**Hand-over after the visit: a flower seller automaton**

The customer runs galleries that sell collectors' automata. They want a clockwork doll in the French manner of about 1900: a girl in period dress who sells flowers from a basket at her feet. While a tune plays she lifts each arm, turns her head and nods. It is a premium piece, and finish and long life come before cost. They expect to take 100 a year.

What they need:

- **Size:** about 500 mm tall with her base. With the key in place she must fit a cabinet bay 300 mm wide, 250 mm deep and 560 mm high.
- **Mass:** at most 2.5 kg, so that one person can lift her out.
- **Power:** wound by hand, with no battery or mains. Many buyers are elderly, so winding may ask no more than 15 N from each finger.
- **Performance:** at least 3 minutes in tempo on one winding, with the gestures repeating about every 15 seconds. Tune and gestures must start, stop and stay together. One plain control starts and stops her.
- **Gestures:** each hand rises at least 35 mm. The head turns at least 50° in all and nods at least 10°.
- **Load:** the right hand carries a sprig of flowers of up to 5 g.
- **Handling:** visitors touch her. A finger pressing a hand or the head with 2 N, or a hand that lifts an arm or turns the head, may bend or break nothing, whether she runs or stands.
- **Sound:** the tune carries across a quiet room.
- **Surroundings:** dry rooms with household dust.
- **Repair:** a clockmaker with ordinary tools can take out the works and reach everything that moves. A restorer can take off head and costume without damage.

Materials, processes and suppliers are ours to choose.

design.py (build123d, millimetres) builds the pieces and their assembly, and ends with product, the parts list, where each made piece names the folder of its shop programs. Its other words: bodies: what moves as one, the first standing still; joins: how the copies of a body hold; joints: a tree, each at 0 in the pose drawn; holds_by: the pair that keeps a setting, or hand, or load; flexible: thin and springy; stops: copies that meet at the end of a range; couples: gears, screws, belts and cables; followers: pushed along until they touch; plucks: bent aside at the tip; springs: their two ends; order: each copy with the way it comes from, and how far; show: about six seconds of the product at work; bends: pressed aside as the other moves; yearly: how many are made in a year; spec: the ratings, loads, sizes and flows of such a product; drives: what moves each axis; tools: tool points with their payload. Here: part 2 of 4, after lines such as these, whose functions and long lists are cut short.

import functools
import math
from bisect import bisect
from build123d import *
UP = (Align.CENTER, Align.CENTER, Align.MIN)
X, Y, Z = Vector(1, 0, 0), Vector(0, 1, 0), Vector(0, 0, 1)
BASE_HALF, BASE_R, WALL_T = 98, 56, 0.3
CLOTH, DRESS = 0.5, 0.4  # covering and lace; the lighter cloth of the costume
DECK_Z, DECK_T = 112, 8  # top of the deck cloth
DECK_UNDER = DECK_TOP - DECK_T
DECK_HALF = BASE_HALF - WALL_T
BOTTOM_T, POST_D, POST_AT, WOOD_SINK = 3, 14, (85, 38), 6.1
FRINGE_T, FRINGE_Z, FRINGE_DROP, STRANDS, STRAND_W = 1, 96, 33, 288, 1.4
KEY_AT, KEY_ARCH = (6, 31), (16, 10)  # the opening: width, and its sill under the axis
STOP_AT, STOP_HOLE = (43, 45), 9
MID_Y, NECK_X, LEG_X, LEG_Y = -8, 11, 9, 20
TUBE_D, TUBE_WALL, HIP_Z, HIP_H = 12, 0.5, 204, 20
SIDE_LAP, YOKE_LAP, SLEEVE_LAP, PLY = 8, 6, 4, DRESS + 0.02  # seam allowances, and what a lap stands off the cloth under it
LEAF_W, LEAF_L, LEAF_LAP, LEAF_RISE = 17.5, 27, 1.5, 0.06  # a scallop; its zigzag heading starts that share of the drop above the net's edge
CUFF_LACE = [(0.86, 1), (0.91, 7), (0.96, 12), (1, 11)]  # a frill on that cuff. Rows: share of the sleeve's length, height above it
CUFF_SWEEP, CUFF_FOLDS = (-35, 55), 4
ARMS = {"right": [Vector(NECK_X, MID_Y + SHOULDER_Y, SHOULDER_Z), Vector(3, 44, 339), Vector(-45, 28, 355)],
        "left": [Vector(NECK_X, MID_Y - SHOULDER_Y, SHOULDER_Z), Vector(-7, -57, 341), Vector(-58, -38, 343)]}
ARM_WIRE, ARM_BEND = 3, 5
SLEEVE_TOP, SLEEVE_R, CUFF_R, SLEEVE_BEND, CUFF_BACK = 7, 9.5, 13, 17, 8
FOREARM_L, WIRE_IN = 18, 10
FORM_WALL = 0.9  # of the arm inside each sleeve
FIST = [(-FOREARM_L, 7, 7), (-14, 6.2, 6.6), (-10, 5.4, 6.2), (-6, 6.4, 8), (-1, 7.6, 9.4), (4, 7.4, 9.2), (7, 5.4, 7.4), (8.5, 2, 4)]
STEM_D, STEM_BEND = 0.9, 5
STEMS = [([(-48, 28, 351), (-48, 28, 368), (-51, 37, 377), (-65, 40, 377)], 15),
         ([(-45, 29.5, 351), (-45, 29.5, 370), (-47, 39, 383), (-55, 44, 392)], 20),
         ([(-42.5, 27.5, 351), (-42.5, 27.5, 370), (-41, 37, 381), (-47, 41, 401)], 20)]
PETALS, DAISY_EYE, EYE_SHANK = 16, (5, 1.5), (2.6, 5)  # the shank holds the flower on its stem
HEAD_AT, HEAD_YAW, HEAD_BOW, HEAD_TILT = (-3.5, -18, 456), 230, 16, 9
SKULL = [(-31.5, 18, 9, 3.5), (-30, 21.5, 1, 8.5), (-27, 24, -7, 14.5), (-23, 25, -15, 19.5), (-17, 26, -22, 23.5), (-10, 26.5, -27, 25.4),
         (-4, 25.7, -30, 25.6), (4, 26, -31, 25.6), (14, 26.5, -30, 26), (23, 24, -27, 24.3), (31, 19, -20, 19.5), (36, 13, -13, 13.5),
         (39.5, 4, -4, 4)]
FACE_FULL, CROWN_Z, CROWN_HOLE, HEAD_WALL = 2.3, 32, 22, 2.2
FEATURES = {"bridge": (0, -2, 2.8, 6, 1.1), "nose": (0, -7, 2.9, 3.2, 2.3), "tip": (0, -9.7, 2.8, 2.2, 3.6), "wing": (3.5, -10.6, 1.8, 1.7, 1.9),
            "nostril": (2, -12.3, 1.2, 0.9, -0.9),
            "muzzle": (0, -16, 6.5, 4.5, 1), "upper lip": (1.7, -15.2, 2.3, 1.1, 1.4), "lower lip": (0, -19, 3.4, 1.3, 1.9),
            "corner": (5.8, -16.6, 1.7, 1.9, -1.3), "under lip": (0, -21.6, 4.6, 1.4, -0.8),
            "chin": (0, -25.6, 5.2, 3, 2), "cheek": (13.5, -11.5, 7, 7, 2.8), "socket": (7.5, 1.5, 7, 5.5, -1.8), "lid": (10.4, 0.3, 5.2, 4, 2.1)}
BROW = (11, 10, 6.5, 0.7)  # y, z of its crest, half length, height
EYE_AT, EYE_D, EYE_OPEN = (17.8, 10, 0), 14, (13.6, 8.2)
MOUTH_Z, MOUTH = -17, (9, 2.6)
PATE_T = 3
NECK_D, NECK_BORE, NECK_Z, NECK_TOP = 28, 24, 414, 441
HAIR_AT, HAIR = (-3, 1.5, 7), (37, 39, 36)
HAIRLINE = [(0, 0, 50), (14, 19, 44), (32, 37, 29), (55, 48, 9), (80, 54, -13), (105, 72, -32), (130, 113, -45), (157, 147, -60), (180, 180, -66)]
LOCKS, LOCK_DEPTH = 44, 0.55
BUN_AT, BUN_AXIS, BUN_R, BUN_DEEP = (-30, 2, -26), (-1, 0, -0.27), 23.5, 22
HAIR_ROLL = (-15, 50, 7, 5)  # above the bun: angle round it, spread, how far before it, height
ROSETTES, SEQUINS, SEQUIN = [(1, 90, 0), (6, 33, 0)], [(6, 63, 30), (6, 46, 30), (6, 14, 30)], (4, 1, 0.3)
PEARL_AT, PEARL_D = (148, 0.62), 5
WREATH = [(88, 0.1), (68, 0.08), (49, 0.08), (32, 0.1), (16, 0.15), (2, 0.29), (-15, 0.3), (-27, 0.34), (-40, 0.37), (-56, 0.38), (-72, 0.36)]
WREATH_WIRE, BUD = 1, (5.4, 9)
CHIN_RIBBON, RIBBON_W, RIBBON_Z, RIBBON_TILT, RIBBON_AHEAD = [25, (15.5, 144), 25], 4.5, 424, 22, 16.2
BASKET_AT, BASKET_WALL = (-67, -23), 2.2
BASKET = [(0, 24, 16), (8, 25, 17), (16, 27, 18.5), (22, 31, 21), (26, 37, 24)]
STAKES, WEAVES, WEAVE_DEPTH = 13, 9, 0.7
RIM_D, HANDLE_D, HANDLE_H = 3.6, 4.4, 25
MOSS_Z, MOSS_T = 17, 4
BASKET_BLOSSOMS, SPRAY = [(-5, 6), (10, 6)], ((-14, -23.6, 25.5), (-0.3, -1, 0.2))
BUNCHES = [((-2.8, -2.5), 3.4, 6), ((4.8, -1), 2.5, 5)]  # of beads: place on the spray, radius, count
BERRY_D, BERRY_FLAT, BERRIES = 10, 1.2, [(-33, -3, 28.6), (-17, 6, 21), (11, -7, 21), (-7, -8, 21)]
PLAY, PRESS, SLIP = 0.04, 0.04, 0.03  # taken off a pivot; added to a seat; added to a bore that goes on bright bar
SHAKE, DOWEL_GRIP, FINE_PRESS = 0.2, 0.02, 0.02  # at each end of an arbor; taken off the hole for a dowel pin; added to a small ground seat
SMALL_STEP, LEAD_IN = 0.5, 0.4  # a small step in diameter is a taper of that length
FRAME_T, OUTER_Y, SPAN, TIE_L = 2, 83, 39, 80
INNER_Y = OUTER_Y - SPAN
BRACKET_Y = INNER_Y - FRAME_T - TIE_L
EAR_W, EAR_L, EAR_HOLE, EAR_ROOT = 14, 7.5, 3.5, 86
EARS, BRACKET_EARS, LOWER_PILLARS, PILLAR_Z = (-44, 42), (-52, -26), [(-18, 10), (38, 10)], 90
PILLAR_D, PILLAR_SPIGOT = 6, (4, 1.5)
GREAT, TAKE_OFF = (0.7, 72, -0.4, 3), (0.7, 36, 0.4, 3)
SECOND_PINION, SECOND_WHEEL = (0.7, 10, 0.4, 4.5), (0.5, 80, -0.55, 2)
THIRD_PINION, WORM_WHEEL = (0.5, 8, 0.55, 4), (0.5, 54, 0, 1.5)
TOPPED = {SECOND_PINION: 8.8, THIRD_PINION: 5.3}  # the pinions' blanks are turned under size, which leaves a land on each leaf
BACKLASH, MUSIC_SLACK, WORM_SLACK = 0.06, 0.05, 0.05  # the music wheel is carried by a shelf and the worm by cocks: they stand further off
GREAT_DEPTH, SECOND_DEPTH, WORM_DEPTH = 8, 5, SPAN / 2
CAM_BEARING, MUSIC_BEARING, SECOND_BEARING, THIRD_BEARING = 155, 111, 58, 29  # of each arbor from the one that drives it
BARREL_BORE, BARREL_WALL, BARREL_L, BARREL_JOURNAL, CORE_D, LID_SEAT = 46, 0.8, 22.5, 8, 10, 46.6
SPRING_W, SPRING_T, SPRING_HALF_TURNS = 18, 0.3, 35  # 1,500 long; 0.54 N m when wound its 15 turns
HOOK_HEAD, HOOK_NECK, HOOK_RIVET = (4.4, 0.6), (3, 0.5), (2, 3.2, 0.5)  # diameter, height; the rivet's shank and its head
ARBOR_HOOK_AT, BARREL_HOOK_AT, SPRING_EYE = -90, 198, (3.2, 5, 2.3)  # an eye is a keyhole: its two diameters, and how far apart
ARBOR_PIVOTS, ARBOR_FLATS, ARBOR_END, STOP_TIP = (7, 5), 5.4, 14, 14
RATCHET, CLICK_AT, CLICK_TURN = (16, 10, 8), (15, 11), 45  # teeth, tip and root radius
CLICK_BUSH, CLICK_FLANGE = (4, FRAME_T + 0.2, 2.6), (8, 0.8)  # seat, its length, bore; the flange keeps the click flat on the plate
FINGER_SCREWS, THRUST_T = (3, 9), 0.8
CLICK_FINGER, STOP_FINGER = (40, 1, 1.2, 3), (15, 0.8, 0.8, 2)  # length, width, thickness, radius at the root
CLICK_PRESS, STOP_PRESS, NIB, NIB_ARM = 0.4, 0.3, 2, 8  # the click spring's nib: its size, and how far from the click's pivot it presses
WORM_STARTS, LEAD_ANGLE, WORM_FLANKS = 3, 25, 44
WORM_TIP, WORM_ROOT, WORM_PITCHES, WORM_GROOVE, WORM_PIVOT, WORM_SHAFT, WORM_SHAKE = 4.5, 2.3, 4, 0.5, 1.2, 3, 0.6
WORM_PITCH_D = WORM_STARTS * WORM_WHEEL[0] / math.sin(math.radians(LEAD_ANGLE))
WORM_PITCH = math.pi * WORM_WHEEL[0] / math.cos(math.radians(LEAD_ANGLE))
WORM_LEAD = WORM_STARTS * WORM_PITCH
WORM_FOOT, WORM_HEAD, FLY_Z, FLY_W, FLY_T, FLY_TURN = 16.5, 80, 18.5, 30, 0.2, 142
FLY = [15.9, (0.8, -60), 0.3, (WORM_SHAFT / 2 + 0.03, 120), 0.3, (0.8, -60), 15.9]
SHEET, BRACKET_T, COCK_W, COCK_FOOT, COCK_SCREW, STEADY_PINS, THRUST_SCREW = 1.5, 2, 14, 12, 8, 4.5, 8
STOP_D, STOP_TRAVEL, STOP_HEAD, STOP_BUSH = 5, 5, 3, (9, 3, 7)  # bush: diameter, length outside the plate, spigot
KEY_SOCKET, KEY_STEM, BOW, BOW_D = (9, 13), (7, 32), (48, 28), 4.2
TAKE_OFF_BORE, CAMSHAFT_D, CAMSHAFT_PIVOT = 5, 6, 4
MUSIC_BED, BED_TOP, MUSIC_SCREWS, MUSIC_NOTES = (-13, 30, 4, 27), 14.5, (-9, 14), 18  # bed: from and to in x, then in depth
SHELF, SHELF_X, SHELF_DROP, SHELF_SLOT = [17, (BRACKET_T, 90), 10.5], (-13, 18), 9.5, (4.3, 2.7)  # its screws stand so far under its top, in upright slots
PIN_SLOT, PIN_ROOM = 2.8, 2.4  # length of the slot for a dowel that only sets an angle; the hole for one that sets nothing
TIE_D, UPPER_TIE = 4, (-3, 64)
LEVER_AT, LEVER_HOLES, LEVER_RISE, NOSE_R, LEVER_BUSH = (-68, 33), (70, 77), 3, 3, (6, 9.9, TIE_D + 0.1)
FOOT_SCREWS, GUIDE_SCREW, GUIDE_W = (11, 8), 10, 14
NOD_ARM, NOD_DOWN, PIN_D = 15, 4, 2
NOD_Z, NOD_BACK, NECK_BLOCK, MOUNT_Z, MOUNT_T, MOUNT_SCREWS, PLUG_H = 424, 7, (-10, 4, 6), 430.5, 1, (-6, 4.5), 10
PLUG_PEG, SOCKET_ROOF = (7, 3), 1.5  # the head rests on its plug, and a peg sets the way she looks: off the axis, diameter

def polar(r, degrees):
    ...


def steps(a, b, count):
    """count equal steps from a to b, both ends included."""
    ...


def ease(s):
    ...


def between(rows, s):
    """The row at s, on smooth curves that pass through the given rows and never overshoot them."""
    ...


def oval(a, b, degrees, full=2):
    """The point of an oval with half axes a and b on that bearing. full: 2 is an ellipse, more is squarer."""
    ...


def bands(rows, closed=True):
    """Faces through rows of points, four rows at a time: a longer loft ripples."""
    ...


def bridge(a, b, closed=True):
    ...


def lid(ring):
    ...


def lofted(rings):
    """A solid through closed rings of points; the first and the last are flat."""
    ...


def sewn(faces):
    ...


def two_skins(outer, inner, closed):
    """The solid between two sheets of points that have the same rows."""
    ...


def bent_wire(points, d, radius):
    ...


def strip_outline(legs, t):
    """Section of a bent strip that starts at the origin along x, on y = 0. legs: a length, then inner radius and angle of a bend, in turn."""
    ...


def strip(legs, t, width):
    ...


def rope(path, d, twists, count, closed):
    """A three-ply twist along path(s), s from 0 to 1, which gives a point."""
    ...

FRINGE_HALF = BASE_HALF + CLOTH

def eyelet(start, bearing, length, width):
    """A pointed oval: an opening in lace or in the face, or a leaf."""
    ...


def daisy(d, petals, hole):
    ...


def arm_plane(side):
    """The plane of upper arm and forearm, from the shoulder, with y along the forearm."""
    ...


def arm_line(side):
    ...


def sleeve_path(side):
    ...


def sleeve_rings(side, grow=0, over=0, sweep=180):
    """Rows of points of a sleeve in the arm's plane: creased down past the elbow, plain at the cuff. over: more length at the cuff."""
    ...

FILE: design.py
def over_sleeve(share, degrees, height):
    """A point above the right sleeve, in the arm's plane."""
    path = sleeve_path("right")
    return path @ share + Z.cross(path % share).rotate(Axis((0, 0, 0), path % share), degrees) * (CUFF_R + height)


def on_sleeve(share, degrees, turn):
    """A place for a lace leaf that touches the right sleeve with its middle."""
    at, out = over_sleeve(share, degrees, PLY), over_sleeve(share, degrees, 1) - over_sleeve(share, degrees, 0)
    place = Plane(at, x_dir=(sleeve_path("right") % share).cross(out), z_dir=out)
    return arm_plane("right").location * place.location * Rot(0, 0, turn) * Pos(0, -LEAF_L / 2)


def make_cuff_lace():  # the meshes of the net are not drawn
    def row(share, under):
        height = between(CUFF_LACE, share)[0]
        flute = lambda s: (height - CUFF_LACE[0][1]) * (0.25 * (1 - math.cos(math.tau * CUFF_FOLDS * s)) / 2 + 0.5 * (2 * s - 1) ** 2)
        return [over_sleeve(share, CUFF_SWEEP[0] + (CUFF_SWEEP[1] - CUFF_SWEEP[0]) * s, height - flute(s) - under) for s in steps(0, 1, 6 * CUFF_FOLDS)]
    return two_skins(*([row(share, under) for share in steps(CUFF_LACE[0][0], CUFF_LACE[-1][0], 6)] for under in (0, DRESS)), False)


def arm_form(side):
    """A hollow arm that fills the sleeve from shoulder to cuff. It slides on from the wrist, and the wire enters by a slot in its back."""
    shoulder, elbow, fist = arm_line(side)
    down = (elbow - shoulder).normalized()
    with BuildPart() as form:
        add(lofted(sleeve_rings(side, -DRESS - 0.05, 0, 360)[3:31]))
        add(lofted(sleeve_rings(side, -DRESS - FORM_WALL, 0, 360)[4:28]), mode=Mode.SUBTRACT)
        with BuildSketch():
            Polygon(*(tuple(p)[:2] for p in (shoulder - down * 10, shoulder - down * 10 - Y * 40, elbow - Y * 40, elbow)), align=None)
            offset(amount=ARM_WIRE / 2 + 0.1)
        extrude(amount=ARM_WIRE / 2 + 0.1, both=True, mode=Mode.SUBTRACT)
        with Locations(Plane(elbow, z_dir=Y)):
            Cylinder(ARM_WIRE / 2 + 0.1, (fist - elbow).length, align=UP, mode=Mode.SUBTRACT)
        split(bisect_by=Plane(fist - Y * (FOREARM_L + 1.1), z_dir=-Y))
    return form.part


def make_right_arm_form():
    return arm_form("right")


def make_left_arm_form():
    return arm_form("left")


# ---- Hands and flowers ----

def fist_place(side):
    _, elbow, fist = ARMS[side]
    way = (fist - elbow).normalized()
    return Plane(fist, x_dir=way, z_dir=Z - way * way.Z).location


def forearm(side):
    palm = 1 if side == "right" else -1
    with BuildPart() as hand:
        add(lofted([[Vector(x, *oval(*between(FIST, x), a, 2 + 0.7 * ease((x + 10) / 8))) for a in range(0, 360, 20)]
                    for x in (-FOREARM_L, -15, -12.5, -10, -8, -6, -4, -1.5, 1, 3.5, 5.2, 6.4, 7.2, 7.9, 8.3, 8.5)]))
        for z, reach in ((6, 0), (2, 0.6), (-2, 0.3), (-5.8, -0.7)):  # fingers, curled into the palm
            with Locations((2.6 + reach, palm * 1.6, z)):
                Torus(5, 2.15)
        thumb = Plane((-5, palm * 3.5, 4.5), z_dir=(9, palm * 1.8, 4))
        with BuildSketch(Plane(thumb.origin, x_dir=thumb.z_dir, z_dir=thumb.x_dir)):
            with Locations((4.5, 0)):
                SlotOverall(14, 5.2)
            split(bisect_by=Plane.XZ)
        revolve(axis=Axis(thumb.origin, thumb.z_dir))
        with Locations(Plane((-FOREARM_L - 1, 0, 0), z_dir=X)):  # the pad that the sleeve is glued to
            Cylinder(CUFF_R - DRESS - 0.03, 4, align=UP)
            Cylinder(ARM_WIRE / 2 + 0.1, WIRE_IN + 1, align=UP, mode=Mode.SUBTRACT)
        if side == "right":
            for points, _ in STEMS:
                with Locations(fist_place(side).inverse() * Pos(points[0])):
                    Cylinder(STEM_D / 2 + 0.15, 20, align=UP, mode=Mode.SUBTRACT)
    return hand.part


def make_right_hand():
    return forearm("right")


def make_left_hand():
    return forearm("left")


def make_short_stem():
    return bent_wire(STEMS[0][0], STEM_D, STEM_BEND)


def make_middle_stem():
    return bent_wire(STEMS[1][0], STEM_D, STEM_BEND)


def make_long_stem():
    return bent_wire(STEMS[2][0], STEM_D, STEM_BEND)


def stem_tip(k, back):
    a, b = (Vector(p) for p in STEMS[k][0][-2:])
    return Plane(b - (b - a).normalized() * back, z_dir=b - a).location


def make_daisy():
    return daisy(STEMS[1][1], PETALS, EYE_SHANK[0] + 0.2)


def make_small_daisy():
    return daisy(STEMS[0][1], PETALS - 4, EYE_SHANK[0] + 0.2)


def make_daisy_eye():
    """A stud that goes through the petals; the stem ends level with its seat."""
    with BuildPart() as eye:
        Cylinder(DAISY_EYE[0] / 2, DAISY_EYE[1], align=UP)
        fillet(eye.edges().sort_by(Axis.Z)[-1], 1)
        with Locations(Plane.XY.reverse()):
            Cylinder(EYE_SHANK[0] / 2, EYE_SHANK[1], align=UP)
            Cylinder(STEM_D / 2 + 0.1, EYE_SHANK[1], align=UP, mode=Mode.SUBTRACT)
    return eye.part


# ---- Head ----

HEAD = Pos(HEAD_AT) * Rot(0, 0, HEAD_YAW) * Rot(0, HEAD_BOW, 0) * Rot(HEAD_TILT, 0, 0)
NECK = Pos(NECK_X, MID_Y, 0) * Rot(0, 0, HEAD_YAW)  # x the way she looks
NECK_IN_HEAD = Plane(HEAD.inverse() * NECK)


def skull(degrees, z, grow=0):
    front, back, half = between(SKULL, z)
    ahead = math.cos(math.radians(degrees)) > 0
    x, y = oval((front - back) / 2 + grow, half + grow, degrees, FACE_FULL if ahead else 2)
    return Vector((front + back) / 2 + x, y, z)


def swell(y, z):
    """How far nose, lips, cheeks and brows stand ahead of the plain skull."""
    rise = sum(h * math.exp(-((y - side * at) / wide) ** 2 - ((z - level) / high) ** 2) for at, level, wide, high, h in FEATURES.values()
               for side in ((1, -1) if at else (1,)))
    along = (abs(y) - BROW[0]) / BROW[2]
    return rise + BROW[3] * math.exp(-along ** 4 - ((z - BROW[1] + 2.2 * along ** 2) / 1.1) ** 2)


def face_point(degrees, z):
    point = skull(degrees, z)
    return point + X * (swell(point.Y, z) * ease((90 - abs(degrees)) / 30))


def make_head():
    turns = [180 * s * (0.4 + 0.6 * s * s) for s in steps(-1, 1, 96)[:-1]]
    levels = [SKULL[0][0], -31.1, -30.6, *range(-30, 16), 18, 21, 24, 27, 29.5, CROWN_Z]
    room = [[skull(a, z, -HEAD_WALL - 1.5 * ease((-11 - z) / 12) - ease((z - 22) / 10)) for a in range(-180, 180, 15)]
            for z in steps(-24, CROWN_Z - HEAD_WALL, 12)]
    with BuildPart() as head:
        add(lofted([[face_point(a, z) for a in turns] for z in levels]))
        with BuildSketch(Plane(NECK_IN_HEAD.origin, x_dir=NECK_IN_HEAD.x_dir * -1, z_dir=NECK_IN_HEAD.y_dir)):
            with BuildLine():
                Polyline((0, NECK_TOP + NECK_D / 2), (0, NECK_Z), (NECK_D / 2 - 1.2, NECK_Z), (NECK_D / 2, NECK_Z + 2.5), (NECK_D / 2, NECK_TOP))
                RadiusArc((NECK_D / 2, NECK_TOP), (0, NECK_TOP + NECK_D / 2), -NECK_D / 2)
            make_face()
        revolve(axis=Axis(NECK_IN_HEAD.origin, NECK_IN_HEAD.z_dir))
        add(lofted(room), mode=Mode.SUBTRACT)
        with Locations(NECK_IN_HEAD.offset(MOUNT_Z - 4)):  # the socket for the plug
            Cylinder(NECK_D / 2 - 0.5, PLUG_H + SOCKET_ROOF + 4, align=UP)
        with Locations(NECK_IN_HEAD.offset(NECK_Z - 1)):
            Cylinder(NECK_BORE / 2, MOUNT_Z + PLUG_H - NECK_Z + 1, align=UP, mode=Mode.SUBTRACT)
        with Locations(NECK_IN_HEAD.location * Pos(0, PLUG_PEG[0], MOUNT_Z + PLUG_H) * Rot(180, 0, 0)):
            Cone(PLUG_PEG[1] / 2 - 0.1, PLUG_PEG[1] / 2 - 0.4, 3, align=UP)
        with Locations((0, 0, CROWN_Z)):
            Cylinder(CROWN_HOLE / 2, 12, mode=Mode.SUBTRACT)
        for side in (1, -1):
            with Locations((EYE_AT[0], side * EYE_AT[1], EYE_AT[2])):
                Sphere(EYE_D / 2 + 0.05, rotation=(0, 0, 180), mode=Mode.SUBTRACT)
            with BuildSketch(Plane((EYE_AT[0], side * EYE_AT[1], EYE_AT[2]), x_dir=Y, z_dir=(1, side * 0.12, 0))):
                add(eyelet((-EYE_OPEN[0] / 2, 0), 0, *EYE_OPEN))
                Circle(EYE_D / 2 - 0.5, mode=Mode.INTERSECT)
            extrude(amount=15, mode=Mode.SUBTRACT)
        with BuildSketch(Plane((15, 0, MOUTH_Z), x_dir=Y, z_dir=X)):
            add(eyelet((-MOUTH[0] / 2, 0), 0, *MOUTH))
        extrude(amount=20, mode=Mode.SUBTRACT)
    return head.part


def make_eye():
    with BuildPart() as eye:
        Sphere(EYE_D / 2, rotation=(0, 90, 0))
        with Locations((3, 0, 0)):  # the dome over the iris
            Sphere(4.8, rotation=(0, 90, 0))
        split(bisect_by=Plane.YZ.offset(-1))
    return eye.part


def make_teeth():
    with BuildPart() as teeth:
        with BuildSketch(Plane((23.5, 0, MOUTH_Z), x_dir=Y, z_dir=X)):
            add(eyelet((-MOUTH[0] / 2 + 0.2, 0), 0, MOUTH[0] - 0.4, MOUTH[1] - 0.1))
            with Locations((0, 0.9)):
                Rectangle(5, 2, mode=Mode.INTERSECT)
        extrude(amount=3)
    return teeth.part


def make_pate():
    with BuildPart() as pate:
        Cylinder(CROWN_HOLE / 2 + 2, PATE_T, align=UP)
    return pate.part


def heading(bearing, elevation):
    level, z = polar(1, elevation)
    return Vector(*polar(level, bearing), z)


NECK_FOOT, NECK_WAY = (tuple(v) for v in (NECK_IN_HEAD.origin, NECK_IN_HEAD.z_dir))


def scalp(way):
    """How far the skin of skull or neck lies from the middle of the head, that way."""
    def inside(p):
        if SKULL[0][0] < p[2] < SKULL[-1][0]:
            front, back, half = between(SKULL, p[2])
            x = (2 * (p[0] - (swell(*p[1:]) if p[0] > 8 else 0)) - front - back) / (front - back)
            if abs(x) ** (full := FACE_FULL if x > 0 else 2) + abs(p[1] / half) ** full < 1:
                return True
        up = min(sum((a - b) * w for a, b, w in zip(p, NECK_FOOT, NECK_WAY)), NECK_TOP)
        return math.dist(p, [b + w * up for b, w in zip(NECK_FOOT, NECK_WAY)]) < NECK_D / 2
    way, near, far = tuple(way), 10, 58
    while far - near > 0.02:
        mid = (near + far) / 2
        near, far = (mid, far) if inside([w * mid for w in way]) else (near, mid)
    return far


def hair(way):
    """How far the full hair lies from the middle of the head, that way."""
    d, c = Vector(*(w / r for w, r in zip(way, HAIR))), Vector(*(p / r for p, r in zip(HAIR_AT, HAIR)))
    return (d.dot(c) + math.sqrt(d.dot(c) ** 2 - d.dot(d) * (c.dot(c) - 1))) / d.dot(d)


BUN = Plane(BUN_AT, x_dir=Z - Vector(BUN_AXIS).normalized() * Vector(BUN_AXIS).normalized().Z, z_dir=BUN_AXIS)


def bun_point(degrees, rise, grow=0):
    r, z = polar(1, rise)
    return BUN.from_local_coords(Vector(*polar((BUN_R + grow) * r, degrees), (BUN_DEEP + grow) * z))


def swing(a, b, share):
    angle = math.radians(a.get_angle(b))
    return (a * math.sin(angle * (1 - share)) + b * math.sin(angle * share)).normalized()


def lock(turn):
    """A lock of hair, as a function of the share of its way from the hair line into the bun."""
    bearing, elevation = between(HAIRLINE, abs(turn))
    start, end = heading(math.copysign(bearing, turn), elevation), bun_point(turn, 0)
    length = 38 * math.radians(start.get_angle(end))
    wave = LOCK_DEPTH * (math.cos(math.radians(LOCKS * turn)) + 0.8 * math.sin(math.radians(13 * turn))) - 2.2 * math.exp(-(turn / 2.5) ** 2)

    def point(v):
        way = swing(start, end.normalized(), v)
        skin, full = scalp(way) + 0.8, math.sqrt(1 - (1 - min(v * length / 20, 1)) ** 2)
        r = skin + (max(hair(way), skin + 2) + wave - skin) * full
        at, spread, before, height = HAIR_ROLL
        roll = height * math.exp(-((turn - at) / spread) ** 4) * max(1 - ((1 - v) * length / before - 1) ** 2, 0)
        return way * (r + (end.length - r) * ease(1 - (1 - v) * length / min(length, 22)) + roll)
    return point


def in_hair(turn, v, spin, lift):
    at = lock(turn)(v)
    return HEAD * Plane(at - at.normalized() * 0.7, x_dir=Vector(BUN_AT).cross(at).cross(at) * -1, z_dir=at).location * Rot(0, 0, spin) * Rot(0,
            -lift, 0)


def make_wig():
    """Parted in the middle, every lock drawn back into the bun."""
    turns = steps(-180, 180, LOCKS * 4)[:-1]
    locks = [lock(turn) for turn in turns]
    outer = [[point(v) for point in locks] for v in (0, 0.015, 0.05, 0.11, 0.19, 0.3, 0.42, 0.54, 0.66, 0.75, 0.81, 0.86, 0.9, 0.94, 0.97, 1)]
    inner = [[way * (scalp(way) + 0.3 * ease(v * 8)) for start in outer[0] for way in [swing(start.normalized(), -X, v)]] for v in steps(0, 0.97, 18)]
    bun = [[bun_point(turn, rise) for turn in turns] for rise in steps(0, 85, 9)]
    tip = Plane(sum(inner[-1], Vector()) / len(inner[-1]), z_dir=-X)
    inner[-1] = [p - tip.z_dir * tip.to_local_coords(p).Z for p in inner[-1]]
    with BuildPart() as wig:
        add(sewn([lid(bun[-1]), *bands(bun), *bands(outer), *bridge(outer[0], inner[0]), *bands(inner), lid(inner[-1])]))
    return wig.part


def bun_dome(grow, foot=0):
    with BuildPart() as dome:
        with BuildSketch(Plane.XZ):
            Ellipse(BUN_R + grow, BUN_DEEP + grow)
            Rectangle(2 * BUN_R, 2 * BUN_R, align=(Align.MIN, Align.MIN), mode=Mode.INTERSECT)
        revolve(axis=Axis.Z)
    return dome.part


def make_bun_cover():
    with BuildPart() as cover:
        add(bun_dome(CLOTH + 0.03))
        add(bun_dome(0.03), mode=Mode.SUBTRACT)
        split(bisect_by=Plane.XY.offset(0.5))
    return cover.part


def on_bun(rings):
    """Places on the bun's cover."""
    for count, rise, first in rings:
        r, z = polar(1, rise)
        out = Vector(r / BUN_R, 0, z / BUN_DEEP)
        place = Plane(((BUN_R + CLOTH + 0.05) * r, 0, (BUN_DEEP + CLOTH + 0.05) * z), x_dir=Y, z_dir=out).location
        yield from (HEAD * BUN.location * Rot(0, 0, first + 360 * k / count) * place for k in range(count))


def make_sequin():
    return tube(SEQUIN[0], (SEQUIN[0] - SEQUIN[1]) / 2, SEQUIN[2])


def make_pearl():
    with BuildPart() as pearl:
        Sphere(PEARL_D / 2)
        Cylinder(0.4, PEARL_D, mode=Mode.SUBTRACT)
    return pearl.part


def ribbon_place():
    """Brings the middle of the ribbon's bend to the front of the neck."""
    leg, (r, angle), _ = CHIN_RIBBON
    return Pos(RIBBON_AHEAD - r, 0, -RIBBON_W / 2) * Rot(0, 0, 90 - angle / 2) * Pos(-leg, -r - CLOTH)


def make_chin_ribbon():
    return strip(CHIN_RIBBON, CLOTH, RIBBON_W)


def make_ribbon_bow():
    half = [(0, 1.3), (1.5, 1.2), (7, 4), (8, 0), (3, -0.6), (6.5, -3), (5, -4.2), (1.2, -1.3), (0, -1.3)]
    return flat(rounded([*((-x, y) for x, y in half[1:-1]), *half[-2:0:-1]], 0.4), CLOTH)


def wreath_points():
    """The wire stands off the hair by its buds; its ends are tucked in."""
    return [at + at.normalized() * (BUD[0] / 2 if 0 < k < len(WREATH) - 1 else 0) for k, (turn, v) in enumerate(WREATH) for at in [lock(turn)(v)]]


WREATH_BEND = 4


def make_wreath_wire():
    return bent_wire(wreath_points(), WREATH_WIRE, WREATH_BEND)


def on_wreath(k, share=0.5):
    """A place on a straight of the wreath's wire: z along it, x away from the head."""
    a, b = wreath_points()[k:k + 2]
    at, way = a + (b - a) * share, (b - a).normalized()
    return HEAD * Plane(at, x_dir=at - way * at.dot(way), z_dir=way).location


def make_bud():
    with BuildPart() as bud:
        with BuildSketch(Plane.XZ):
            Ellipse(BUD[0] / 2, BUD[1] / 2)
            with Locations((WREATH_WIRE / 2 + 0.1, 0)):
                Rectangle(BUD[0], BUD[1] - 0.8, align=(Align.MIN, Align.CENTER), mode=Mode.INTERSECT)
        revolve(axis=Axis.Z)
        Box(BUD[0], WREATH_WIRE + 0.1, BUD[1], align=(Align.MAX, Align.CENTER, Align.CENTER), mode=Mode.SUBTRACT)  # it is laid over the wire
    return bud.part


def make_leaf():
    with BuildPart() as leaf:
        with BuildSketch():
            add(eyelet((-2, 0), 0, 15, 7.5))
        extrude(amount=CLOTH)
    return leaf.part


def make_blossom():
    """A frilled cup of petals."""
    ring = lambda r, z, frill: [Vector(*polar(r + frill * math.cos(math.radians(7 * a)), a), z) for a in steps(0, 360, 42)[:-1]]
    with BuildPart() as blossom:
        add(lofted([ring(3.3, 0, 0), ring(4.1, 2.5, 0.3), ring(5, 5.5, 0.8), ring(6.3, 8, 1.4)]))
        add(lofted([ring(1.8, 4, 0.1), ring(3.6, 6, 0.7), ring(5.5, 8.5, 1.4)]), mode=Mode.SUBTRACT)
        with Locations((0, 0, 5.5)):
            Sphere(2.2)
    return blossom.part


# ---- Basket ----

def basket_point(degrees, z, grow=0):
    a, b = between(BASKET, z)
    c, s = polar(1, degrees)
    return Vector((a + grow) * c, (b + grow) * s, z)


def make_basket():
    top = BASKET[-1][0]

    def woven(a, row):
        over = math.cos(math.radians(STAKES * a)) * (-1) ** int(row)
        return WEAVE_DEPTH * abs(math.sin(math.pi * row)) * (1 + over)

    def hoop_at(s):
        c, n = polar(1, -8 + 196 * s)
        out = Vector(0, c / BASKET[-1][2], n / HANDLE_H).normalized()
        return Vector(0, (BASKET[-1][2] - 1.5) * c, top + HANDLE_H * n), out, X
    with BuildPart() as basket:
        add(lofted([[basket_point(a, top * row / WEAVES, woven(a, row) - WEAVE_DEPTH) for a in steps(0, 360, STAKES * 6)[:-1]]
                    for row in steps(0, WEAVES, WEAVES * 4)]))
        add(lofted([[basket_point(a, z, -BASKET_WALL - 1.5 * ease((z - 14) / 10)) for a in range(0, 360, 15)] for z in steps(2, top + 0.5, 8)]),
            mode=Mode.SUBTRACT)
        rim = Edge.make_ellipse(BASKET[-1][1] - 1.6, BASKET[-1][2] - 1.6, Plane.XY.offset(top))
        with BuildSketch(Plane(rim @ 0, z_dir=rim % 0)):
            Circle(RIM_D / 2 + 0.6)
        sweep(path=rim)
        add(rope(hoop_at, HANDLE_D, 6, 54, False))
        with Locations(Pos(BERRIES[0]), Plane(SPRAY[0], z_dir=SPRAY[1])):  # seats on the rim
            Cylinder(2.4, 3, align=(Align.CENTER, Align.CENTER, Align.MAX))
    return basket.part


def make_moss():
    a, b = between(BASKET, MOSS_Z)
    with BuildPart() as moss:
        with BuildSketch():
            Ellipse(a - BASKET_WALL - 0.5, b - BASKET_WALL - 0.5)
        extrude(amount=MOSS_T)
    return moss.part


def make_berry():
    with BuildPart() as berry:
        with Locations((0, 0, BERRY_D / 2 - BERRY_FLAT)):
            Sphere(BERRY_D / 2)
        split(bisect_by=Plane.XY)
    return berry.part


def make_bead_spray():
    with BuildPart() as spray:
        Cylinder(3, 2.2, align=UP)
        for at, r, count in BUNCHES:
            with Locations(at):
                Cylinder(r - 0.4, 2.4, align=UP)
                with Locations((0, 0, 1.9)):
                    with PolarLocations(r, count):
                        Sphere(1.6)
                with Locations((0, 0, 3.2)):
                    with PolarLocations(r / 2, count // 2):
                        Sphere(1.4)
    return spray.part


# ---- Where the arbors lie ----

def pitch_d(gear, helix=0):
    return gear[0] * gear[1] / math.cos(math.radians(helix))


def meshed(at, phase, wheel, pinion, bearing, slack=0):
    """Place and tooth phase of a pinion that the wheel drives on that bearing."""
    x, z = polar((pitch_d(wheel) + pitch_d(pinion)) / 2 + slack, bearing)
    return (at[0] + x, at[1] + z), bearing + 180 + (180 + (bearing - phase) * wheel[1]) / pinion[1]


CAM_AT, CAM_PHASE = meshed(KEY_AT, 0, GREAT, TAKE_OFF, CAM_BEARING)
MUSIC_AT, MUSIC_PHASE = meshed(KEY_AT, 0, GREAT, TAKE_OFF, MUSIC_BEARING, MUSIC_SLACK)
SECOND_AT, SECOND_PHASE = meshed(KEY_AT, 0, GREAT, SECOND_PINION, SECOND_BEARING)
THIRD_AT, THIRD_PHASE = meshed(SECOND_AT, 0, SECOND_WHEEL, THIRD_PINION, THIRD_BEARING)
WORM_X, WORM_Y = THIRD_AT[0] + (pitch_d(WORM_WHEEL, LEAD_ANGLE) + WORM_PITCH_D) / 2 + WORM_SLACK, OUTER_Y - WORM_DEPTH
OUTSIDE_Y = OUTER_Y + FRAME_T
PILLARS = [*LOWER_PILLARS, *((x, PILLAR_Z) for x in EARS)]


def axle(at, y, turn=0):
    """A place in the motor: x and y are the product's x and z, and z points toward -y."""
    return Pos(at[0], y, at[1]) * Rot(90, 0, 0) * Rot(0, 0, turn)


def facing(point, way):
    return Plane(point, z_dir=way).location


def along(place, way=Z):
    """A direction of that place, in the product."""
    return (place * Pos(way)).position - place.position


CLICK_FRAME = Pos(KEY_AT) * Rot(0, 0, CLICK_TURN)  # in the plate's own x and y
CLICK_BACK = 13
NIB_AT = CLICK_FINGER[0] - NIB / 2  # along the leaf
FINGERS = {"click": (CLICK_FINGER, CLICK_FRAME * Pos(CLICK_AT[0] - NIB_ARM - NIB_AT, CLICK_BACK + NIB - CLICK_PRESS)),
           "stop": (STOP_FINGER, Pos(STOP_AT) * Rot(0, 0, 90) * Pos(2 - STOP_FINGER[0], STOP_D / 2 - STOP_PRESS))}
CLICK_PIVOT = tuple((CLICK_FRAME * Pos(CLICK_AT)).position)[:2]
FINGER_HOLES = [(tuple((place * Pos(-x, width / 2)).position)[:2], t) for (_, width, t, _), place in FINGERS.values() for x in FINGER_SCREWS]

COCK_HOLES = [(WORM_X, z) for z in (WORM_FOOT - COCK_SCREW, WORM_HEAD + COCK_SCREW)]
STEADY_HOLES = [(x + side * STEADY_PINS, z) for x, z in COCK_HOLES for side in (1, -1)]
SHELF_TOP = MUSIC_AT[1] + BED_TOP + BRACKET_T
SHELF_HOLES = [(MUSIC_AT[0] + x, SHELF_TOP - SHELF_DROP) for x in MUSIC_SCREWS]


# ---- Shapes that several pieces share ----

def turned(lands, bore=0, edge=0.2):
    """A round piece about z. lands: z of its foot, then diameter and end of each land; its two ends are chamfered."""
    z, points, sizes = lands[0], [], [0, *(d for d, _ in lands[1:]), 0]
    for (d, end), before, after in zip(lands[1:], sizes, sizes[2:]):
        points += [(d / 2, z + LEAD_IN * (0 < d - before < SMALL_STEP)), (d / 2, end - LEAD_IN * (0 < d - after < SMALL_STEP))]
        z = end
    (r0, z0), (r1, z1) = points[0], points[-1]
    points = [(bore / 2, z0), (r0 - edge, z0), (r0, z0 + edge), *points[1:-1], (r1, z1 - edge), (r1 - edge, z1), (bore / 2, z1)]
    with BuildPart() as piece:
        with BuildSketch(Plane.XZ):
            Polygon(*dict.fromkeys(points), align=None)
        revolve(axis=Axis.Z)
    return piece.part


def tip_d(gear, helix=0):
    module, _, shift, _ = gear
    return TOPPED.get(gear, pitch_d(gear, helix) + 2 * module * (1 + shift))


def toothed(gear, helix=0):
    """Outline of involute teeth, 20 degrees square to the tooth, the first tooth on x."""
    module, teeth, shift, _ = gear
    normal_slope = math.tan(math.radians(20))
    pressure = math.atan(normal_slope / math.cos(math.radians(helix)))
    base, tip = pitch_d(gear, helix) / 2 * math.cos(pressure), tip_d(gear, helix) / 2
    root, involute = pitch_d(gear, helix) / 2 + (shift - 1.25) * module, lambda a: math.tan(a) - a
    at_pitch = (math.pi / 2 + 2 * shift * normal_slope - BACKLASH / module) / teeth
    half = lambda r: math.degrees(at_pitch + involute(pressure) - involute(math.acos(min(base / r, 1))))
    low, edges = max(base, root), []
    for k in range(teeth):
        at = lambda r, side, k=k: polar(r, 360 * k / teeth + side * half(r))
        for side in (-1, 1):
            edges.append(Edge.make_three_point_arc(at(low, side), at((low + tip) / 2, side), at(tip, side)))
            if root < low:
                edges.append(Edge.make_line(at(root, side), at(low, side)))
        edges += [Edge.make_three_point_arc(at(tip, -1), at(tip, 0), at(tip, 1)), Edge.make_line(at(root, 1), at(root, -1, k + 1))]
    face = Face(Wire(edges))
    return face if face.normal_at().Z > 0 else -face


def wheel_blank(gear, bore):
    """The disc of a wheel without its teeth: where its five lightening holes lie, and their size."""
    rim = tip_d(gear) / 2 - 2.25 * gear[0] - 2
    return (rim + bore / 2 + 2) / 2, round(min(rim - bore / 2 - 2, rim * 0.55), 0)


def wheel(gear, bore):
    circle, hole = wheel_blank(gear, bore)
    with BuildPart() as piece:
        with BuildSketch():
            add(toothed(gear))
            Circle(bore / 2, mode=Mode.SUBTRACT)
            with PolarLocations(circle, 5):
                Circle(hole / 2, mode=Mode.SUBTRACT)
        extrude(amount=gear[3])
    return piece.part


def pinion_arbor(lands, gear, depth, bore=0):
    """A turned piece with teeth cut into its land at that depth."""
    with BuildPart() as arbor:
        add(turned(lands, bore))
        with BuildSketch(Plane.XY.offset(depth)):
            Circle(tip_d(gear))
            add(toothed(gear), mode=Mode.SUBTRACT)
        extrude(amount=gear[3], mode=Mode.SUBTRACT)
    return arbor.part


def flat(outline, t, holes=()):
    """A flat piece of that outline, with round holes (place, diameter)."""
    with BuildPart() as piece:
        with BuildSketch():
            add(outline)
            for at, d in holes:
                with Locations(at):
                    Circle(d / 2, mode=Mode.SUBTRACT)
        extrude(amount=t)
    return piece.part


def rounded(points, r, sharp=()):
    with BuildSketch() as outline:
        Polygon(*points, align=None)
        fillet([v for v in outline.vertices() if all(math.dist((v.X, v.Y), p) > 0.01 for p in sharp)], r)
    return outline.sketch


def link(a, ra, b, rb):
    """Outline of an arm between two round ends."""
    a, b = Vector(a), Vector(b)
    way, lean = (b - a).normalized(), math.degrees(math.acos((ra - rb) / (b - a).length))
    left, right = way.rotate(Axis.Z, lean), way.rotate(Axis.Z, -lean)
    return Face(Wire([Edge.make_line(a + right * ra, b + right * rb), Edge.make_three_point_arc(b + right * rb, b + way * rb, b + left * rb),
                      Edge.make_line(b + left * rb, a + left * ra), Edge.make_three_point_arc(a + left * ra, a - way * ra, a + right * ra)]))


def drilled(piece, holes):
    """holes: mouth, direction, diameter, depth."""
    with BuildPart() as done:
        add(piece)
        for at, way, d, depth in holes:
            with Locations(Plane(at, z_dir=way)):
                Cylinder(d / 2, depth, align=UP, mode=Mode.SUBTRACT)
    return done.part


def tube(d, wall, length):
    with BuildPart() as piece:
        with BuildSketch():
            Circle(d / 2)
            Circle(d / 2 - wall, mode=Mode.SUBTRACT)
        extrude(amount=length)
    return piece.part


# ---- Boards of the base ----

POSTS = [(sx * POST_AT[0], sy * POST_AT[1]) for sx in (1, -1) for sy in (1, -1)]
LEGS = [(LEG_X, MID_Y + side * LEG_Y) for side in (1, -1)]
FOOT_HOLES = [(LEG_X + sx * FOOT_SCREWS[0], MID_Y + sy * FOOT_SCREWS[1]) for sx in (1, -1) for sy in (1, -1)]
GUIDE_SCREWS = [(LEG_X, MID_Y + side * GUIDE_SCREW) for side in (1, -1)]
EAR_WAYS = {"outer": -1, "inner": 1, "bracket": 1}  # the ears turn away from the wheels, so a driver reaches their screws from below
EAR_REACH = {name: FRAME_T / 2 + way * (1.5 * FRAME_T + EAR_HOLE) for name, way in EAR_WAYS.items()}
EAR_HOLES = [(x, y - EAR_REACH[name])
             for name, y, ears in (("outer", OUTSIDE_Y, EARS), ("inner", INNER_Y, EARS), ("bracket", BRACKET_Y, BRACKET_EARS)) for x in ears]
MUSIC_Y = OUTER_Y - GREAT_DEPTH
POST_L, PILOT = DECK_UNDER - BOTTOM_T, 2.2
POST_SINKS = [(at, WOOD_SINK) for at in POSTS]
DECK_DRILLED = [*((at, PILOT) for at in EAR_HOLES + FOOT_HOLES), *((at, 3) for at in GUIDE_SCREWS)]


def board_outline(half):
    with BuildSketch() as outline:
        RectangleRounded(2 * half, 2 * half, BASE_R + half - BASE_HALF)
    return outline.sketch


def board(half, t, holes):
    with BuildPart() as piece:
        add(flat(board_outline(half), t, holes))
        for (x, y), d in POST_SINKS:
            with Locations((x, y, t)):
                CounterSinkHole(1.7, d / 2, counter_sink_angle=90)
    return piece.part


def make_deck():
    return board(DECK_HALF - 0.05, DECK_T, [*((at, TUBE_D + 0.3) for at in LEGS), *DECK_DRILLED])


def make_bottom():
    return board(DECK_HALF - 0.2, BOTTOM_T, [])


def make_deck_cloth():
    """Its edge lies against the braid, under the cord."""
    return flat(board_outline(FRINGE_HALF + FRINGE_T - 0.05), CLOTH, [(at, TUBE_D + 1) for at in LEGS])


POST_PILOTS = [((0, 0, 0), Z, PILOT, 18), ((0, 0, POST_L), -Z, PILOT, 18)]


def make_post():
    with BuildPart() as post:
        Cylinder(POST_D / 2, POST_L, align=UP)
    return drilled(post.part, POST_PILOTS)


# ---- Motor frame ----

EAR_BEND = DECK_UNDER - 2 * FRAME_T  # where the ears start to turn under the deck
PIVOTS = [(SECOND_AT, 2.5), (THIRD_AT, 2), *((at, PILLAR_SPIGOT[0]) for at in PILLARS)]
# for each plate: ears, the outline right of, between and left of them, windows, then cut, reamed and tapped holes
PLATES = {"outer": (EARS, [(-38, 5), (-12, 4), (-3, 19), (20, 19), (32, 4), (44, 4), (51, 42)], [(32, 63), (-2, 57), (-24, 55)],
                    [(-36, 44)],
                    [[(-29, 23), (-11, 21), (-5, 31), (-5, 48), (-19, 47), (-29, 37)], [(18, 27), (34, 19), (34, 46), (18, 44)]],
                    [], [(KEY_AT, ARBOR_PIVOTS[0]), (CAM_AT, CAMSHAFT_PIVOT), (STOP_AT, STOP_BUSH[2]), *PIVOTS],
                    [(CLICK_PIVOT, 2.5), *((at, 2) for at, _ in FINGER_HOLES)]),
          "inner": (EARS, [(-74, 27), (-24, 4), (65.5, 4), (65.5, WORM_HEAD + COCK_FOOT + 1)],
                    [(32, 62), (14, 62), (11, 80), (-22, 80), (-26, 57), (-35, 57)], [(-51, 56), (-74, 40)],
                    [[(-63, 31), (-23, 16), (-3, 17), (-3, 57), (-19, 57), (-20, 38), (-33, 37), (-44, 48), (-51, 48)],
                     [(15, 11), (30, 11), (35, 17), (58.5, 17), (58.5, 80), (47, 80), (47, 55), (34, 49), (15, 47)]],
                    [(CAM_AT, CAMSHAFT_D + 1), *((at, 2.4) for at in COCK_HOLES)],
                    [(KEY_AT, ARBOR_PIVOTS[1]), (LEVER_AT, 3), (UPPER_TIE, 3), *PIVOTS, *((at, PIN_D - DOWEL_GRIP) for at in STEADY_HOLES)], []),
          "bracket": (BRACKET_EARS, [(-74, 27), (-62, 27), (-22, 40), (4, 58), (4, 70), (-17, 70)], [(-33, 56), (-45, 56)], [(-59, 54), (-74, 40)],
                      [[(-61, 34), (-37, 42), (-37, 50), (-53, 50)]],
                      [], [(CAM_AT, CAMSHAFT_PIVOT), (LEVER_AT, 3), (UPPER_TIE, 3)], [])}


def plate_outline(name, top):
    """The plate in the flat, its ears ending at top."""
    (left, right), first, middle, last, windows = PLATES[name][:5]
    ear = lambda x, root: [(x + EAR_W / 2, root), (x + EAR_W / 2, top), (x - EAR_W / 2, top), (x - EAR_W / 2, EAR_ROOT)]
    left, right = ear(left, EAR_ROOT), ear(right, max(EAR_ROOT, first[-1][1]))
    with BuildSketch() as outline:
        add(rounded([*first, *right, *middle, *left, *last], 3, [*left, *right[name == "inner":]]))
        for window in windows:
            add(rounded(window, 2.5), mode=Mode.SUBTRACT)
        if name == "inner":
            with Locations(*SHELF_HOLES):
                SlotOverall(*SHELF_SLOT, rotation=90, mode=Mode.SUBTRACT)
    return outline.sketch


def plate(name):
    ears, cut, reamed, tapped = PLATES[name][0], *PLATES[name][5:]
    with BuildPart() as piece:
        add(flat(plate_outline(name, EAR_BEND), FRAME_T, cut + reamed + tapped))
        for x in ears:
            with Locations(Plane((x - EAR_W / 2, EAR_BEND, 0), x_dir=Y, z_dir=X)):
                add(strip([(FRAME_T, 90 * EAR_WAYS[name]), EAR_L], FRAME_T, EAR_W))
    return drilled(piece.part, ear_holes(name))


def ear_holes(name):
    return [((x, DECK_UNDER, EAR_REACH[name]), -Y, 3.2, FRAME_T) for x in PLATES[name][0]]


def make_outer_plate():
    return plate("outer")


def make_inner_plate():
    return plate("inner")


def make_cam_bracket():
    return plate("bracket")


PILLAR = [-PILLAR_SPIGOT[1], (PILLAR_SPIGOT[0] - PLAY, 0), (PILLAR_D, SPAN), (PILLAR_SPIGOT[0] - PLAY, SPAN + PILLAR_SPIGOT[1])]
PILLAR_TAP = (2.5, 7)


def make_pillar():
    return drilled(turned(PILLAR), [((0, 0, PILLAR[0]), Z, *PILLAR_TAP), ((0, 0, PILLAR[-1][1]), -Z, *PILLAR_TAP)])


TIE = [-5.2, (3, 0), (TIE_D, TIE_L), (3, TIE_L + 5.2)]  # M3 at both ends


def make_tie_bar():
    return turned(TIE, edge=0.4)


# ---- Barrel and winding work ----

DRUM_DEPTH = GREAT_DEPTH + GREAT[3]
SPRING_DEPTH = DRUM_DEPTH + 2
LID_DEPTH = SPRING_DEPTH + SPRING_W + 0.5
HOOK_DEPTH = SPRING_DEPTH + SPRING_W / 2
GREAT_WHEEL = [GREAT_DEPTH - 2, (12, GREAT_DEPTH), (tip_d(GREAT), DRUM_DEPTH), (BARREL_BORE - PLAY, SPRING_DEPTH - 0.5)]
DRUM = [DRUM_DEPTH, (BARREL_BORE + 2 * BARREL_WALL, DRUM_DEPTH + BARREL_L)]
DRUM_HOOK = [((*polar(DRUM[1][0] / 2, BARREL_HOOK_AT), HOOK_DEPTH), -Vector(*polar(1, BARREL_HOOK_AT)), HOOK_RIVET[0], 2)]
DRUM_RECESS = [((0, 0, DRUM[1][1]), -Z, LID_SEAT, DRUM[1][1] - LID_DEPTH)]
LID = [LID_DEPTH, (LID_SEAT + 2 * PRESS, LID_DEPTH + 1.5), (12, LID_DEPTH + 4)]
RATCHET_SEAT = (-FRAME_T - 2, -FRAME_T - SHAKE)
ARBOR = [-ARBOR_END, (5, RATCHET_SEAT[0] - 1.3), (3.8, RATCHET_SEAT[0]), (ARBOR_PIVOTS[0] - PLAY, SHAKE),
         (BARREL_JOURNAL - PLAY, GREAT_WHEEL[-1][1] + SHAKE), (CORE_D, LID_DEPTH - SHAKE), (BARREL_JOURNAL - PLAY, SPAN - SHAKE),
         (ARBOR_PIVOTS[1] - PLAY, SPAN + FRAME_T)]  # M5 for nut and key
ARBOR_HOOK = [((*polar(CORE_D / 2, ARBOR_HOOK_AT), HOOK_DEPTH), -Vector(*polar(1, ARBOR_HOOK_AT)), HOOK_NECK[0], CORE_D)]
# the two hooks lie along z, which is the distance from the barrel's axis
ARBOR_STUD = [0.5 - CORE_D / 2, (HOOK_NECK[0] + PRESS / 2, CORE_D / 2 + HOOK_NECK[1]), (HOOK_HEAD[0], CORE_D / 2 + HOOK_NECK[1] + HOOK_HEAD[1])]
HOOK_SEAT = math.sqrt(BARREL_BORE ** 2 - HOOK_NECK[0] ** 2) / 2
BARREL_STUD = [HOOK_SEAT - HOOK_NECK[1] - HOOK_HEAD[1], (HOOK_HEAD[0], HOOK_SEAT - HOOK_NECK[1]), (HOOK_NECK[0], HOOK_SEAT),
               (HOOK_RIVET[0] - PLAY, DRUM[1][0] / 2), (HOOK_RIVET[1], DRUM[1][0] / 2 + HOOK_RIVET[2])]


def make_great_wheel():
    return pinion_arbor(GREAT_WHEEL, GREAT, GREAT_DEPTH, BARREL_JOURNAL)


def make_barrel_drum():
    return drilled(turned(DRUM, BARREL_BORE), DRUM_HOOK + DRUM_RECESS)


def make_barrel_lid():
    return turned(LID, BARREL_JOURNAL)


def make_winding_arbor():
    with BuildPart() as arbor:
        add(turned(ARBOR, edge=0.4))
        with Locations(*((0, side * (ARBOR_FLATS / 2 + 2), RATCHET_SEAT[0]) for side in (1, -1))):
            Box(10, 4, RATCHET_SEAT[1] - RATCHET_SEAT[0], align=UP, mode=Mode.SUBTRACT)
    return drilled(arbor.part, ARBOR_HOOK)


def make_arbor_hook():
    """A headed stud, pressed through the arbor until a feeler of the neck's height is nipped."""
    return turned(ARBOR_STUD, edge=0.1)


def make_barrel_hook():
    """A headed stud with a shoulder, riveted through the drum's wall."""
    return turned(BARREL_STUD, edge=0.1)


def radial(bearing):
    """A place in the middle of the barrel, with z outward on that bearing."""
    return Plane((0, 0, HOOK_DEPTH), x_dir=Z, z_dir=Vector(*polar(1, bearing))).location


def make_mainspring():  # an even spiral; its coils really crowd to the wall or the arbor
    """Each end has a punched keyhole: its wide end goes over the hook's head, and the pull draws its narrow end under it."""
    first, last = CORE_D / 2 + 0.02, BARREL_BORE / 2 - SPRING_T - 0.02
    over_hook = (HOOK_NECK[1] + HOOK_HEAD[1] + SPRING_T + 0.1) / 2
    radii = [first, first + over_hook, *steps(first + 2 * over_hook, last - 2 * over_hook, SPRING_HALF_TURNS - 5), last - over_hook, last]

    def side(grow):
        arcs, start = [], first
        for k, r in enumerate(radii):
            way = 1 - 2 * (k % 2)
            centre, start = start - way * r, start - 2 * way * r
            arcs.append(Edge.make_three_point_arc(*((centre + way * x, way * y) for x, y in (polar(r + grow, a) for a in (0, -90, -180)))))
        return arcs
    inner, outer = side(0), side(SPRING_T)
    narrow, wide, apart = SPRING_EYE
    with BuildPart() as spring:
        with BuildSketch(Plane.XY.offset(SPRING_DEPTH)):
            add(Face(Wire([*inner, *outer, Edge.make_line(inner[0] @ 0, outer[0] @ 0), Edge.make_line(inner[-1] @ 1, outer[-1] @ 1)])))
        extrude(amount=SPRING_W, dir=Z)
        for r, bearing, onward in ((first, ARBOR_HOOK_AT, -1), (last, BARREL_HOOK_AT, 1)):
            for d, run in ((narrow, 0), (wide, apart)):
                with Locations(radial(bearing + onward * math.degrees((run + (narrow - HOOK_NECK[0] - PRESS / 2) / 2) / r)) * Pos(0, 0, r - 0.2)):
                    Cylinder(d / 2, 1.4, mode=Mode.SUBTRACT)
    return spring.part


def make_ratchet():
    teeth, tip, root = RATCHET
    with BuildPart() as ratchet:
        with BuildSketch():
            Polygon(*(p for k in range(teeth) for a in [360 * k / teeth] for p in (polar(root, a), polar(tip, a), polar(tip, a + 2.5))), align=None)
        extrude(amount=FRAME_T)
        with BuildSketch():
            Circle(ARBOR_PIVOTS[0] / 2 + 0.05)
            Rectangle(10, ARBOR_FLATS + 0.1, mode=Mode.INTERSECT)
        extrude(amount=FRAME_T, mode=Mode.SUBTRACT)
    return ratchet.part


def make_click():
    x, y = CLICK_AT
    with BuildSketch() as outline:
        Polygon((0.02, RATCHET[2] + 0.04), (4.5, 10.2), (x, y - 2), (x, CLICK_BACK), (0.02, CLICK_BACK), align=None)
        with Locations(CLICK_AT):
            Circle(4)
    return flat(outline.sketch, FRAME_T, [(CLICK_AT, CLICK_BUSH[0])])


CLICK_SLEEVE = [0, (CLICK_BUSH[0] - 0.1, CLICK_BUSH[1]), (CLICK_FLANGE[0], CLICK_BUSH[1] + CLICK_FLANGE[1])]


def make_click_bush():
    return turned(CLICK_SLEEVE, CLICK_BUSH[2], 0.1)


def finger_spring(name):
    """A straight leaf, cut in one with its foot and rounded into it; it presses with its lower edge or a nib, and is set in its wide holes."""
    length, width, t, root = FINGERS[name][0]
    with BuildSketch() as outline:
        Rectangle(length, width, align=Align.MIN)
        with Locations((-sum(FINGER_SCREWS) / 2, width / 2)):
            SlotOverall(sum(FINGER_SCREWS) + 0.4, 6)
        fillet(outline.vertices().filter_by_position(Axis.X, 0, 1), root)
        if name == "click":
            with Locations((NIB_AT, width)):
                Rectangle(NIB, width + NIB / 2, align=(Align.CENTER, Align.MAX))
            with Locations((NIB_AT, -NIB / 2)):
                Circle(NIB / 2)
    return flat(outline.sketch, t, [((-x, width / 2), 2.4) for x in FINGER_SCREWS])


def make_click_spring():
    return finger_spring("click")


def make_stop_spring():
    return finger_spring("stop")


KEY_TAP = (5, 10)  # M5, which tightens as she is wound


def key_casting():
    foot = KEY_STEM[1] + BOW[1] / 2
    with BuildPart() as key:
        add(turned([0, KEY_SOCKET, KEY_STEM], edge=0.5))
        loop = Edge.make_ellipse(BOW[0] / 2, BOW[1] / 2, Plane((0, 0, foot), x_dir=X, z_dir=Y))
        with BuildSketch(Plane(loop @ 0, z_dir=loop % 0)):
            Circle(BOW_D / 2)
        sweep(path=loop)
        with Locations((0, 0, KEY_STEM[1] - 1)):  # the cusps inside the bow
            Cone(KEY_STEM[0] / 2 - 0.3, 0.8, 7.5, align=UP)
        with Locations(Plane((0, 0, KEY_STEM[1] + BOW[1]), z_dir=-Z)):
            Cone(1.8, 0.7, 4, align=UP)
    return key.part


def make_key():
    return drilled(key_casting(), [((0, 0, 0), Z, *KEY_TAP)])


# ---- Train and governor ----

SECOND_SEAT, THIRD_SEAT, WORM_HUB, MUSIC_HUB = 4, 3, 4, 5
SECOND_PINION_DEPTH, THIRD_PINION_DEPTH = SECOND_DEPTH + SECOND_WHEEL[3], SECOND_DEPTH - 1
WORM_WHEEL_DEPTH = WORM_DEPTH - WORM_WHEEL[3] / 2
SECOND_ARBOR = [-FRAME_T, (2.5 - PLAY, SHAKE), (SECOND_SEAT - 0.2, SECOND_DEPTH - 0.5), (SECOND_SEAT + PRESS, SECOND_PINION_DEPTH),
                (tip_d(SECOND_PINION), SECOND_PINION_DEPTH + SECOND_PINION[3]), (5, SPAN - SHAKE), (2.5 - PLAY, SPAN + FRAME_T)]
THIRD_ARBOR = [-FRAME_T, (2 - PLAY, SHAKE), (THIRD_SEAT, THIRD_PINION_DEPTH), (tip_d(THIRD_PINION), THIRD_PINION_DEPTH + THIRD_PINION[3]),
               (THIRD_SEAT, WORM_WHEEL_DEPTH - 2), (4, WORM_WHEEL_DEPTH), (THIRD_SEAT + FINE_PRESS, WORM_WHEEL_DEPTH + WORM_HUB + 0.5),
               (THIRD_SEAT - 0.2, SPAN - SHAKE), (2 - PLAY, SPAN + FRAME_T)]


def make_second_arbor():
    return pinion_arbor(SECOND_ARBOR, SECOND_PINION, SECOND_PINION_DEPTH)


def make_third_arbor():
    return pinion_arbor(THIRD_ARBOR, THIRD_PINION, THIRD_PINION_DEPTH)


def make_second_wheel():
    return wheel(SECOND_WHEEL, SECOND_SEAT)


WORM_WHEEL_BLANK = [0, (tip_d(WORM_WHEEL, LEAD_ANGLE), WORM_WHEEL[3]), (7, WORM_HUB)]
WORM_WHEEL_TWIST = math.degrees(2 * WORM_WHEEL[3] * math.tan(math.radians(LEAD_ANGLE)) / pitch_d(WORM_WHEEL, LEAD_ANGLE))
MUSIC_WHEEL_BLANK = [-MUSIC_HUB, (10, 0), (tip_d(TAKE_OFF), TAKE_OFF[3])]
MUSIC_WHEEL_TAP = [((5, 0, -MUSIC_HUB / 2), -X, 2.5, 5)]


def make_worm_wheel():
    """Its teeth are right-handed, and slant as the worm's threads do."""
    with BuildPart() as piece:
        add(Solid.extrude_linear_with_rotation(toothed(WORM_WHEEL, LEAD_ANGLE), (0, 0, 0), Z * WORM_WHEEL[3], WORM_WHEEL_TWIST))
        Cylinder(WORM_WHEEL_BLANK[2][0] / 2, WORM_HUB, align=UP)
        Cylinder(THIRD_SEAT / 2, WORM_HUB, align=UP, mode=Mode.SUBTRACT)
    return piece.part


def make_music_wheel():
    return drilled(pinion_arbor(MUSIC_WHEEL_BLANK, TAKE_OFF, 0, TAKE_OFF_BORE + SLIP), MUSIC_WHEEL_TAP)


def make_cam_wheel():
    return wheel(TAKE_OFF, TAKE_OFF_BORE)


WORM_THREAD = (THIRD_AT[1] - WORM_PITCHES * WORM_PITCH / 2, THIRD_AT[1] + WORM_PITCHES * WORM_PITCH / 2)
WORM = [WORM_FOOT - BRACKET_T, (WORM_PIVOT, WORM_FOOT), (WORM_SHAFT, WORM_THREAD[0] - 4), (WORM_ROOT - 0.1, WORM_THREAD[0]),
        (WORM_TIP, WORM_THREAD[1]), (WORM_ROOT - 0.1, WORM_HEAD - 2 * WORM_SHAKE), (WORM_PIVOT, WORM_HEAD + BRACKET_T - WORM_SHAKE)]


def make_worm():
    """An endless screw of three starts, right-handed, hardened and polished. It is so steep that the wheel starts it from rest."""
    inner, outer = WORM_ROOT / 2, WORM_TIP / 2 + 0.1
    wide = WORM_GROOVE / 2 + (outer - inner) * math.tan(math.radians(WORM_FLANKS / 2))
    with BuildPart() as groove:
        with BuildSketch(Plane.XZ):
            Polygon((inner, -WORM_GROOVE / 2), (outer, -wide), (outer, wide), (inner, WORM_GROOVE / 2), align=None)
        sweep(path=Edge.make_helix(WORM_LEAD, WORM_LEAD, WORM_PITCH_D / 2), is_frenet=True)
    with BuildPart() as worm:
        add(turned(WORM, edge=0.3).rotate(Axis.Z, 40))
        for pitch in range(-1, WORM_PITCHES + 1, WORM_STARTS):
            for start in range(WORM_STARTS):
                with Locations(Pos(0, 0, WORM_THREAD[0] + pitch * WORM_PITCH) * Rot(0, 0, 360 * start / WORM_STARTS)):
                    add(groove.part, mode=Mode.SUBTRACT)
    return worm.part


def make_fly():
    """It is cut wide, and its lower edge is trimmed until the tune takes its time."""
    return strip(FLY, FLY_T, FLY_W)


def fly_seat():
    """Brings the hollow in the middle of the fly onto the axis."""
    box = strip_outline(FLY, FLY_T).bounding_box()
    return Pos(-box.center().X, -box.min.Y - FLY_T - FLY[3][0])


COCK = [WORM_Y - INNER_Y + 4 - 2 * BRACKET_T, (BRACKET_T, 90), COCK_FOOT - 2 * BRACKET_T]  # the arm lies along x, its pivot hole 4 from its end
COCK_BORES = [((4, 0, COCK_W / 2), Y, WORM_PIVOT + 0.1, BRACKET_T)]
COCK_TAPS = [((4 + THRUST_SCREW, 0, COCK_W / 2), Y, 2, BRACKET_T), ((COCK[0] + 2 * BRACKET_T, COCK_SCREW, COCK_W / 2), -X, 2, BRACKET_T)]
COCK_PINS = [(COCK[0] + 2 * BRACKET_T, COCK_SCREW, COCK_W / 2 + side * STEADY_PINS) for side in (1, -1)]


def make_cock():
    """A steady pin in a hole sets its place on the plate, and one in a slot its angle; the screw only holds it there."""
    with BuildPart() as cock:
        add(drilled(strip(COCK, BRACKET_T, COCK_W), [*COCK_BORES, *COCK_TAPS, (COCK_PINS[0], -X, PIN_D + SLIP, BRACKET_T)]))
        with BuildSketch(Plane(COCK_PINS[1], x_dir=Z, z_dir=X)):
            SlotOverall(PIN_SLOT, PIN_D + SLIP)
        extrude(amount=-BRACKET_T, mode=Mode.SUBTRACT)
    return cock.part


def make_thrust_plate():
    return flat(link((0, 0), 2.5, (0, -THRUST_SCREW), 3), THRUST_T, [((0, -THRUST_SCREW), 2.2)])


# these three lie along +y, from the inside of the outer plate
STOP_END = FRAME_T + STOP_BUSH[1]
STOP_SLEEVE = [0, (STOP_BUSH[2] - PLAY, FRAME_T), (STOP_BUSH[0], STOP_END)]
STOP_SLOT = (FRAME_T - 0.2, FRAME_T + 1.3, STOP_D / 2 - 0.5)  # from, to, and its floor from the axis
KNOB_TAP, KNOB_MOUTH, KNOB_DIMPLE, STOP_RUN_OUT = (4, 11.5), (4.6, 1.4), (5, 3), 1.1  # M4
STOP_ROD = [-STOP_TRAVEL - STOP_HEAD, (STOP_D + 1, -STOP_TRAVEL), (STOP_D - PLAY, STOP_END), (KNOB_TAP[0], STOP_TIP)]
